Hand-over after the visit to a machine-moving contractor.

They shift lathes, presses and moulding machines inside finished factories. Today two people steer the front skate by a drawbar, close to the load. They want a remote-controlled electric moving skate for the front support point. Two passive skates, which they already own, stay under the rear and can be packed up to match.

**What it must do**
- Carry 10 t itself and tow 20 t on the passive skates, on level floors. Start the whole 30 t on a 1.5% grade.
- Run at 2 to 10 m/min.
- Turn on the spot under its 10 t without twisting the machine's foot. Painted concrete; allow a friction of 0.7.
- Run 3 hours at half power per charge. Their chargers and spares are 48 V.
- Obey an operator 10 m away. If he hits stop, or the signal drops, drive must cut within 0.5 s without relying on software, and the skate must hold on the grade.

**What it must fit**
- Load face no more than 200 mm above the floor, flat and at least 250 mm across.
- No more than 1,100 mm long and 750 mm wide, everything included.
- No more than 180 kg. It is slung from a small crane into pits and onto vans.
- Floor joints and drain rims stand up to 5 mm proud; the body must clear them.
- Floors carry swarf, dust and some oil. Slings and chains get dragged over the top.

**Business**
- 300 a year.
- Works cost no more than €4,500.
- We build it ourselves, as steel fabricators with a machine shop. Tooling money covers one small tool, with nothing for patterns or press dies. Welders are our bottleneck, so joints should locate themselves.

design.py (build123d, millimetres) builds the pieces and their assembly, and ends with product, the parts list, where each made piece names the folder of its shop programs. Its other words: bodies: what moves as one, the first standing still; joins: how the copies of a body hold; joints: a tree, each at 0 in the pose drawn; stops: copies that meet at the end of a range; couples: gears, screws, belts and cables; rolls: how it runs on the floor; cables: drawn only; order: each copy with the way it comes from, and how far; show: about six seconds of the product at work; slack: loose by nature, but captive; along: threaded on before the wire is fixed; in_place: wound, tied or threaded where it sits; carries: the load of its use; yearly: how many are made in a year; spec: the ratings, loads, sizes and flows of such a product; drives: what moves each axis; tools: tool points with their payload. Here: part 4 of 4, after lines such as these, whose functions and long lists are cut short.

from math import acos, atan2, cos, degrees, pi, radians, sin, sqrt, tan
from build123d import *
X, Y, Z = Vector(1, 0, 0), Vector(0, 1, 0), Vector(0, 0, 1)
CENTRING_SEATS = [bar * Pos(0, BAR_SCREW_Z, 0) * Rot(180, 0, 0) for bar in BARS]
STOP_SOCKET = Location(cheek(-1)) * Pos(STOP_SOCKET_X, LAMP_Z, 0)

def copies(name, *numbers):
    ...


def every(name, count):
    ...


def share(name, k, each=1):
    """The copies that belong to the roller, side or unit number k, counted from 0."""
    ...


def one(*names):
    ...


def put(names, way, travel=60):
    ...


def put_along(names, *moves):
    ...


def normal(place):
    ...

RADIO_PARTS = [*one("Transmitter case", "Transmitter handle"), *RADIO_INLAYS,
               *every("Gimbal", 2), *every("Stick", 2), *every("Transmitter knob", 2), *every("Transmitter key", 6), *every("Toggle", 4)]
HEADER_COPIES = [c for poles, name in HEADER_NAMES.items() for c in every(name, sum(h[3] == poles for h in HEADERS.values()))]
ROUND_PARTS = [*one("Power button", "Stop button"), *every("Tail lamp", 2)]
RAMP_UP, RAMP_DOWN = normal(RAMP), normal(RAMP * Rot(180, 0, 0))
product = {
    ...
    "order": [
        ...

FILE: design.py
        {"group": "board", "steps": [{"put": one("Control board")}, put(HEADER_COPIES, RAMP_UP, 20)]}, put_along(["@board"], Vector(RAMP_UP) * 20, X * 25, Z * 120), put(every("Board screw", 4), RAMP_UP, 120),
        put_along(one("Motor driver"), Vector(RAMP_UP) * 5, Y * 25, Z * 120), put_along(one("Control fuse"), Vector(RAMP_UP) * 20, Z * 120),
        put(one("Contactor"), RAMP_UP, 120), put(every("Floor screw", 8), RAMP_UP, 120),
        {"group": "box", "steps": [
            {"put": one("Box tub")}, put(every("Box lid nut", 2), Y, 10), put(every("Latch nut", 4), -Y, 10), put(every("Tub nut", 8), -Z, 10), put(every("Foot nut", 2), Z, 10),
            *[step for k in range(2) for step in ({"group": f"pocket {k + 1}", "steps": [{"put": share("Caster pocket", k)}, put(share("Caster nut", k, 4), Z, 10)]}, put([f"@pocket {k + 1}"], Z, 140))],
            put(one("Left box side"), X), put(one("Right box side"), -X), put(every("Hitch doubler", 2), Y, 20), put(every("Box lug", 4), -Y),
            *[put([c for name in ("Caster plate", "Caster fork", "Caster wheel") for c in share(name, k)], -Z, 80) for k in range(2)], put(every("Caster screw", 8), -Z, 80),
            put(every("Box foot", 2), -Z),
            put(one("Breaker", "Fan", "Charging socket"), -X, 20), put(copies("Panel screw", *range(1, 9)), X, 20), put(one("Charging cap"), X, 20),
            put(one("Display"), -Y, 20), put(copies("Panel screw", 9, 10), Y, 20), put(one("Power socket"), Y, 50), put(copies("Panel screw", 11, 12), -Y, 20),
            put(ROUND_PARTS, Y), put(every("Panel nut", 4), -Y, 30), put(one("Signal socket"), -Y), put(["Panel nut-5"], Y, 30),
            put(one("Receiver", "Radio stop relay"), X), put(one("Antenna"), -X), put(one("Antenna nut"), X, 20),
            put(every("Battery pad", 2) + every("Battery buffer", 2), Z, 140), put(one("Battery"), Z, 140), put(one("Fuse holder", "Charging fuse"), Z, 140),
            put(every("Battery strap", 2), Z, 140), put(every("Tub screw", 8), Z, 140),
            put(one("Box lid"), Z, 80), put(every("Box lid screw", 2), -Y, 20), put(every("Latch", 2), Y), put(every("Latch screw", 4), Y)]},
        put(["@box"], Y), put(["Hitch pin-1"], X, 80), put(["Hitch pin-2"], -X, 80), put(every("Pin clip", 2), Z, 80),
        put_along(one("Power plug"), Y * -40, Z * -120), put_along(one("Signal plug"), Y * -45, Z * -120),
        put(every("Gear guard", 2) + one("Cable tray"), -Z), put(every("Belly screw", 12), -Z),
        put(every("Bay cover", 2), Z), put(every("Cover screw", 8), Z), put(one("Nose lid"), Z), put(every("Nose lid screw", 5), Z),
        put(every("Stop bar", 4), Z), *[put([f"Centring screw-{k}"], normal(seat), 100) for k, seat in enumerate(CENTRING_SEATS, 1)],
        put(one("Stop plug"), normal(STOP_SOCKET)),
        {"group": "stop box", "steps": [{"put": one("Stop box")}, put(["Stop button-2"], Z)]}, put(["@stop box"], Z), put(RADIO_PARTS, Z),
    ],
    "show": [
        {"light": True, "seconds": 0.5},
        {"move": {"roll": 400}, "seconds": 2.5},
        {"move": {"turntable": 180}, "seconds": 1.5},
        {"move": {"roll": 0, "turntable": 90}, "seconds": 2.5},
    ],
    "spec": {"grams": 160000, "volts": 48, "watts": 1500, "run_hours": 3},
}
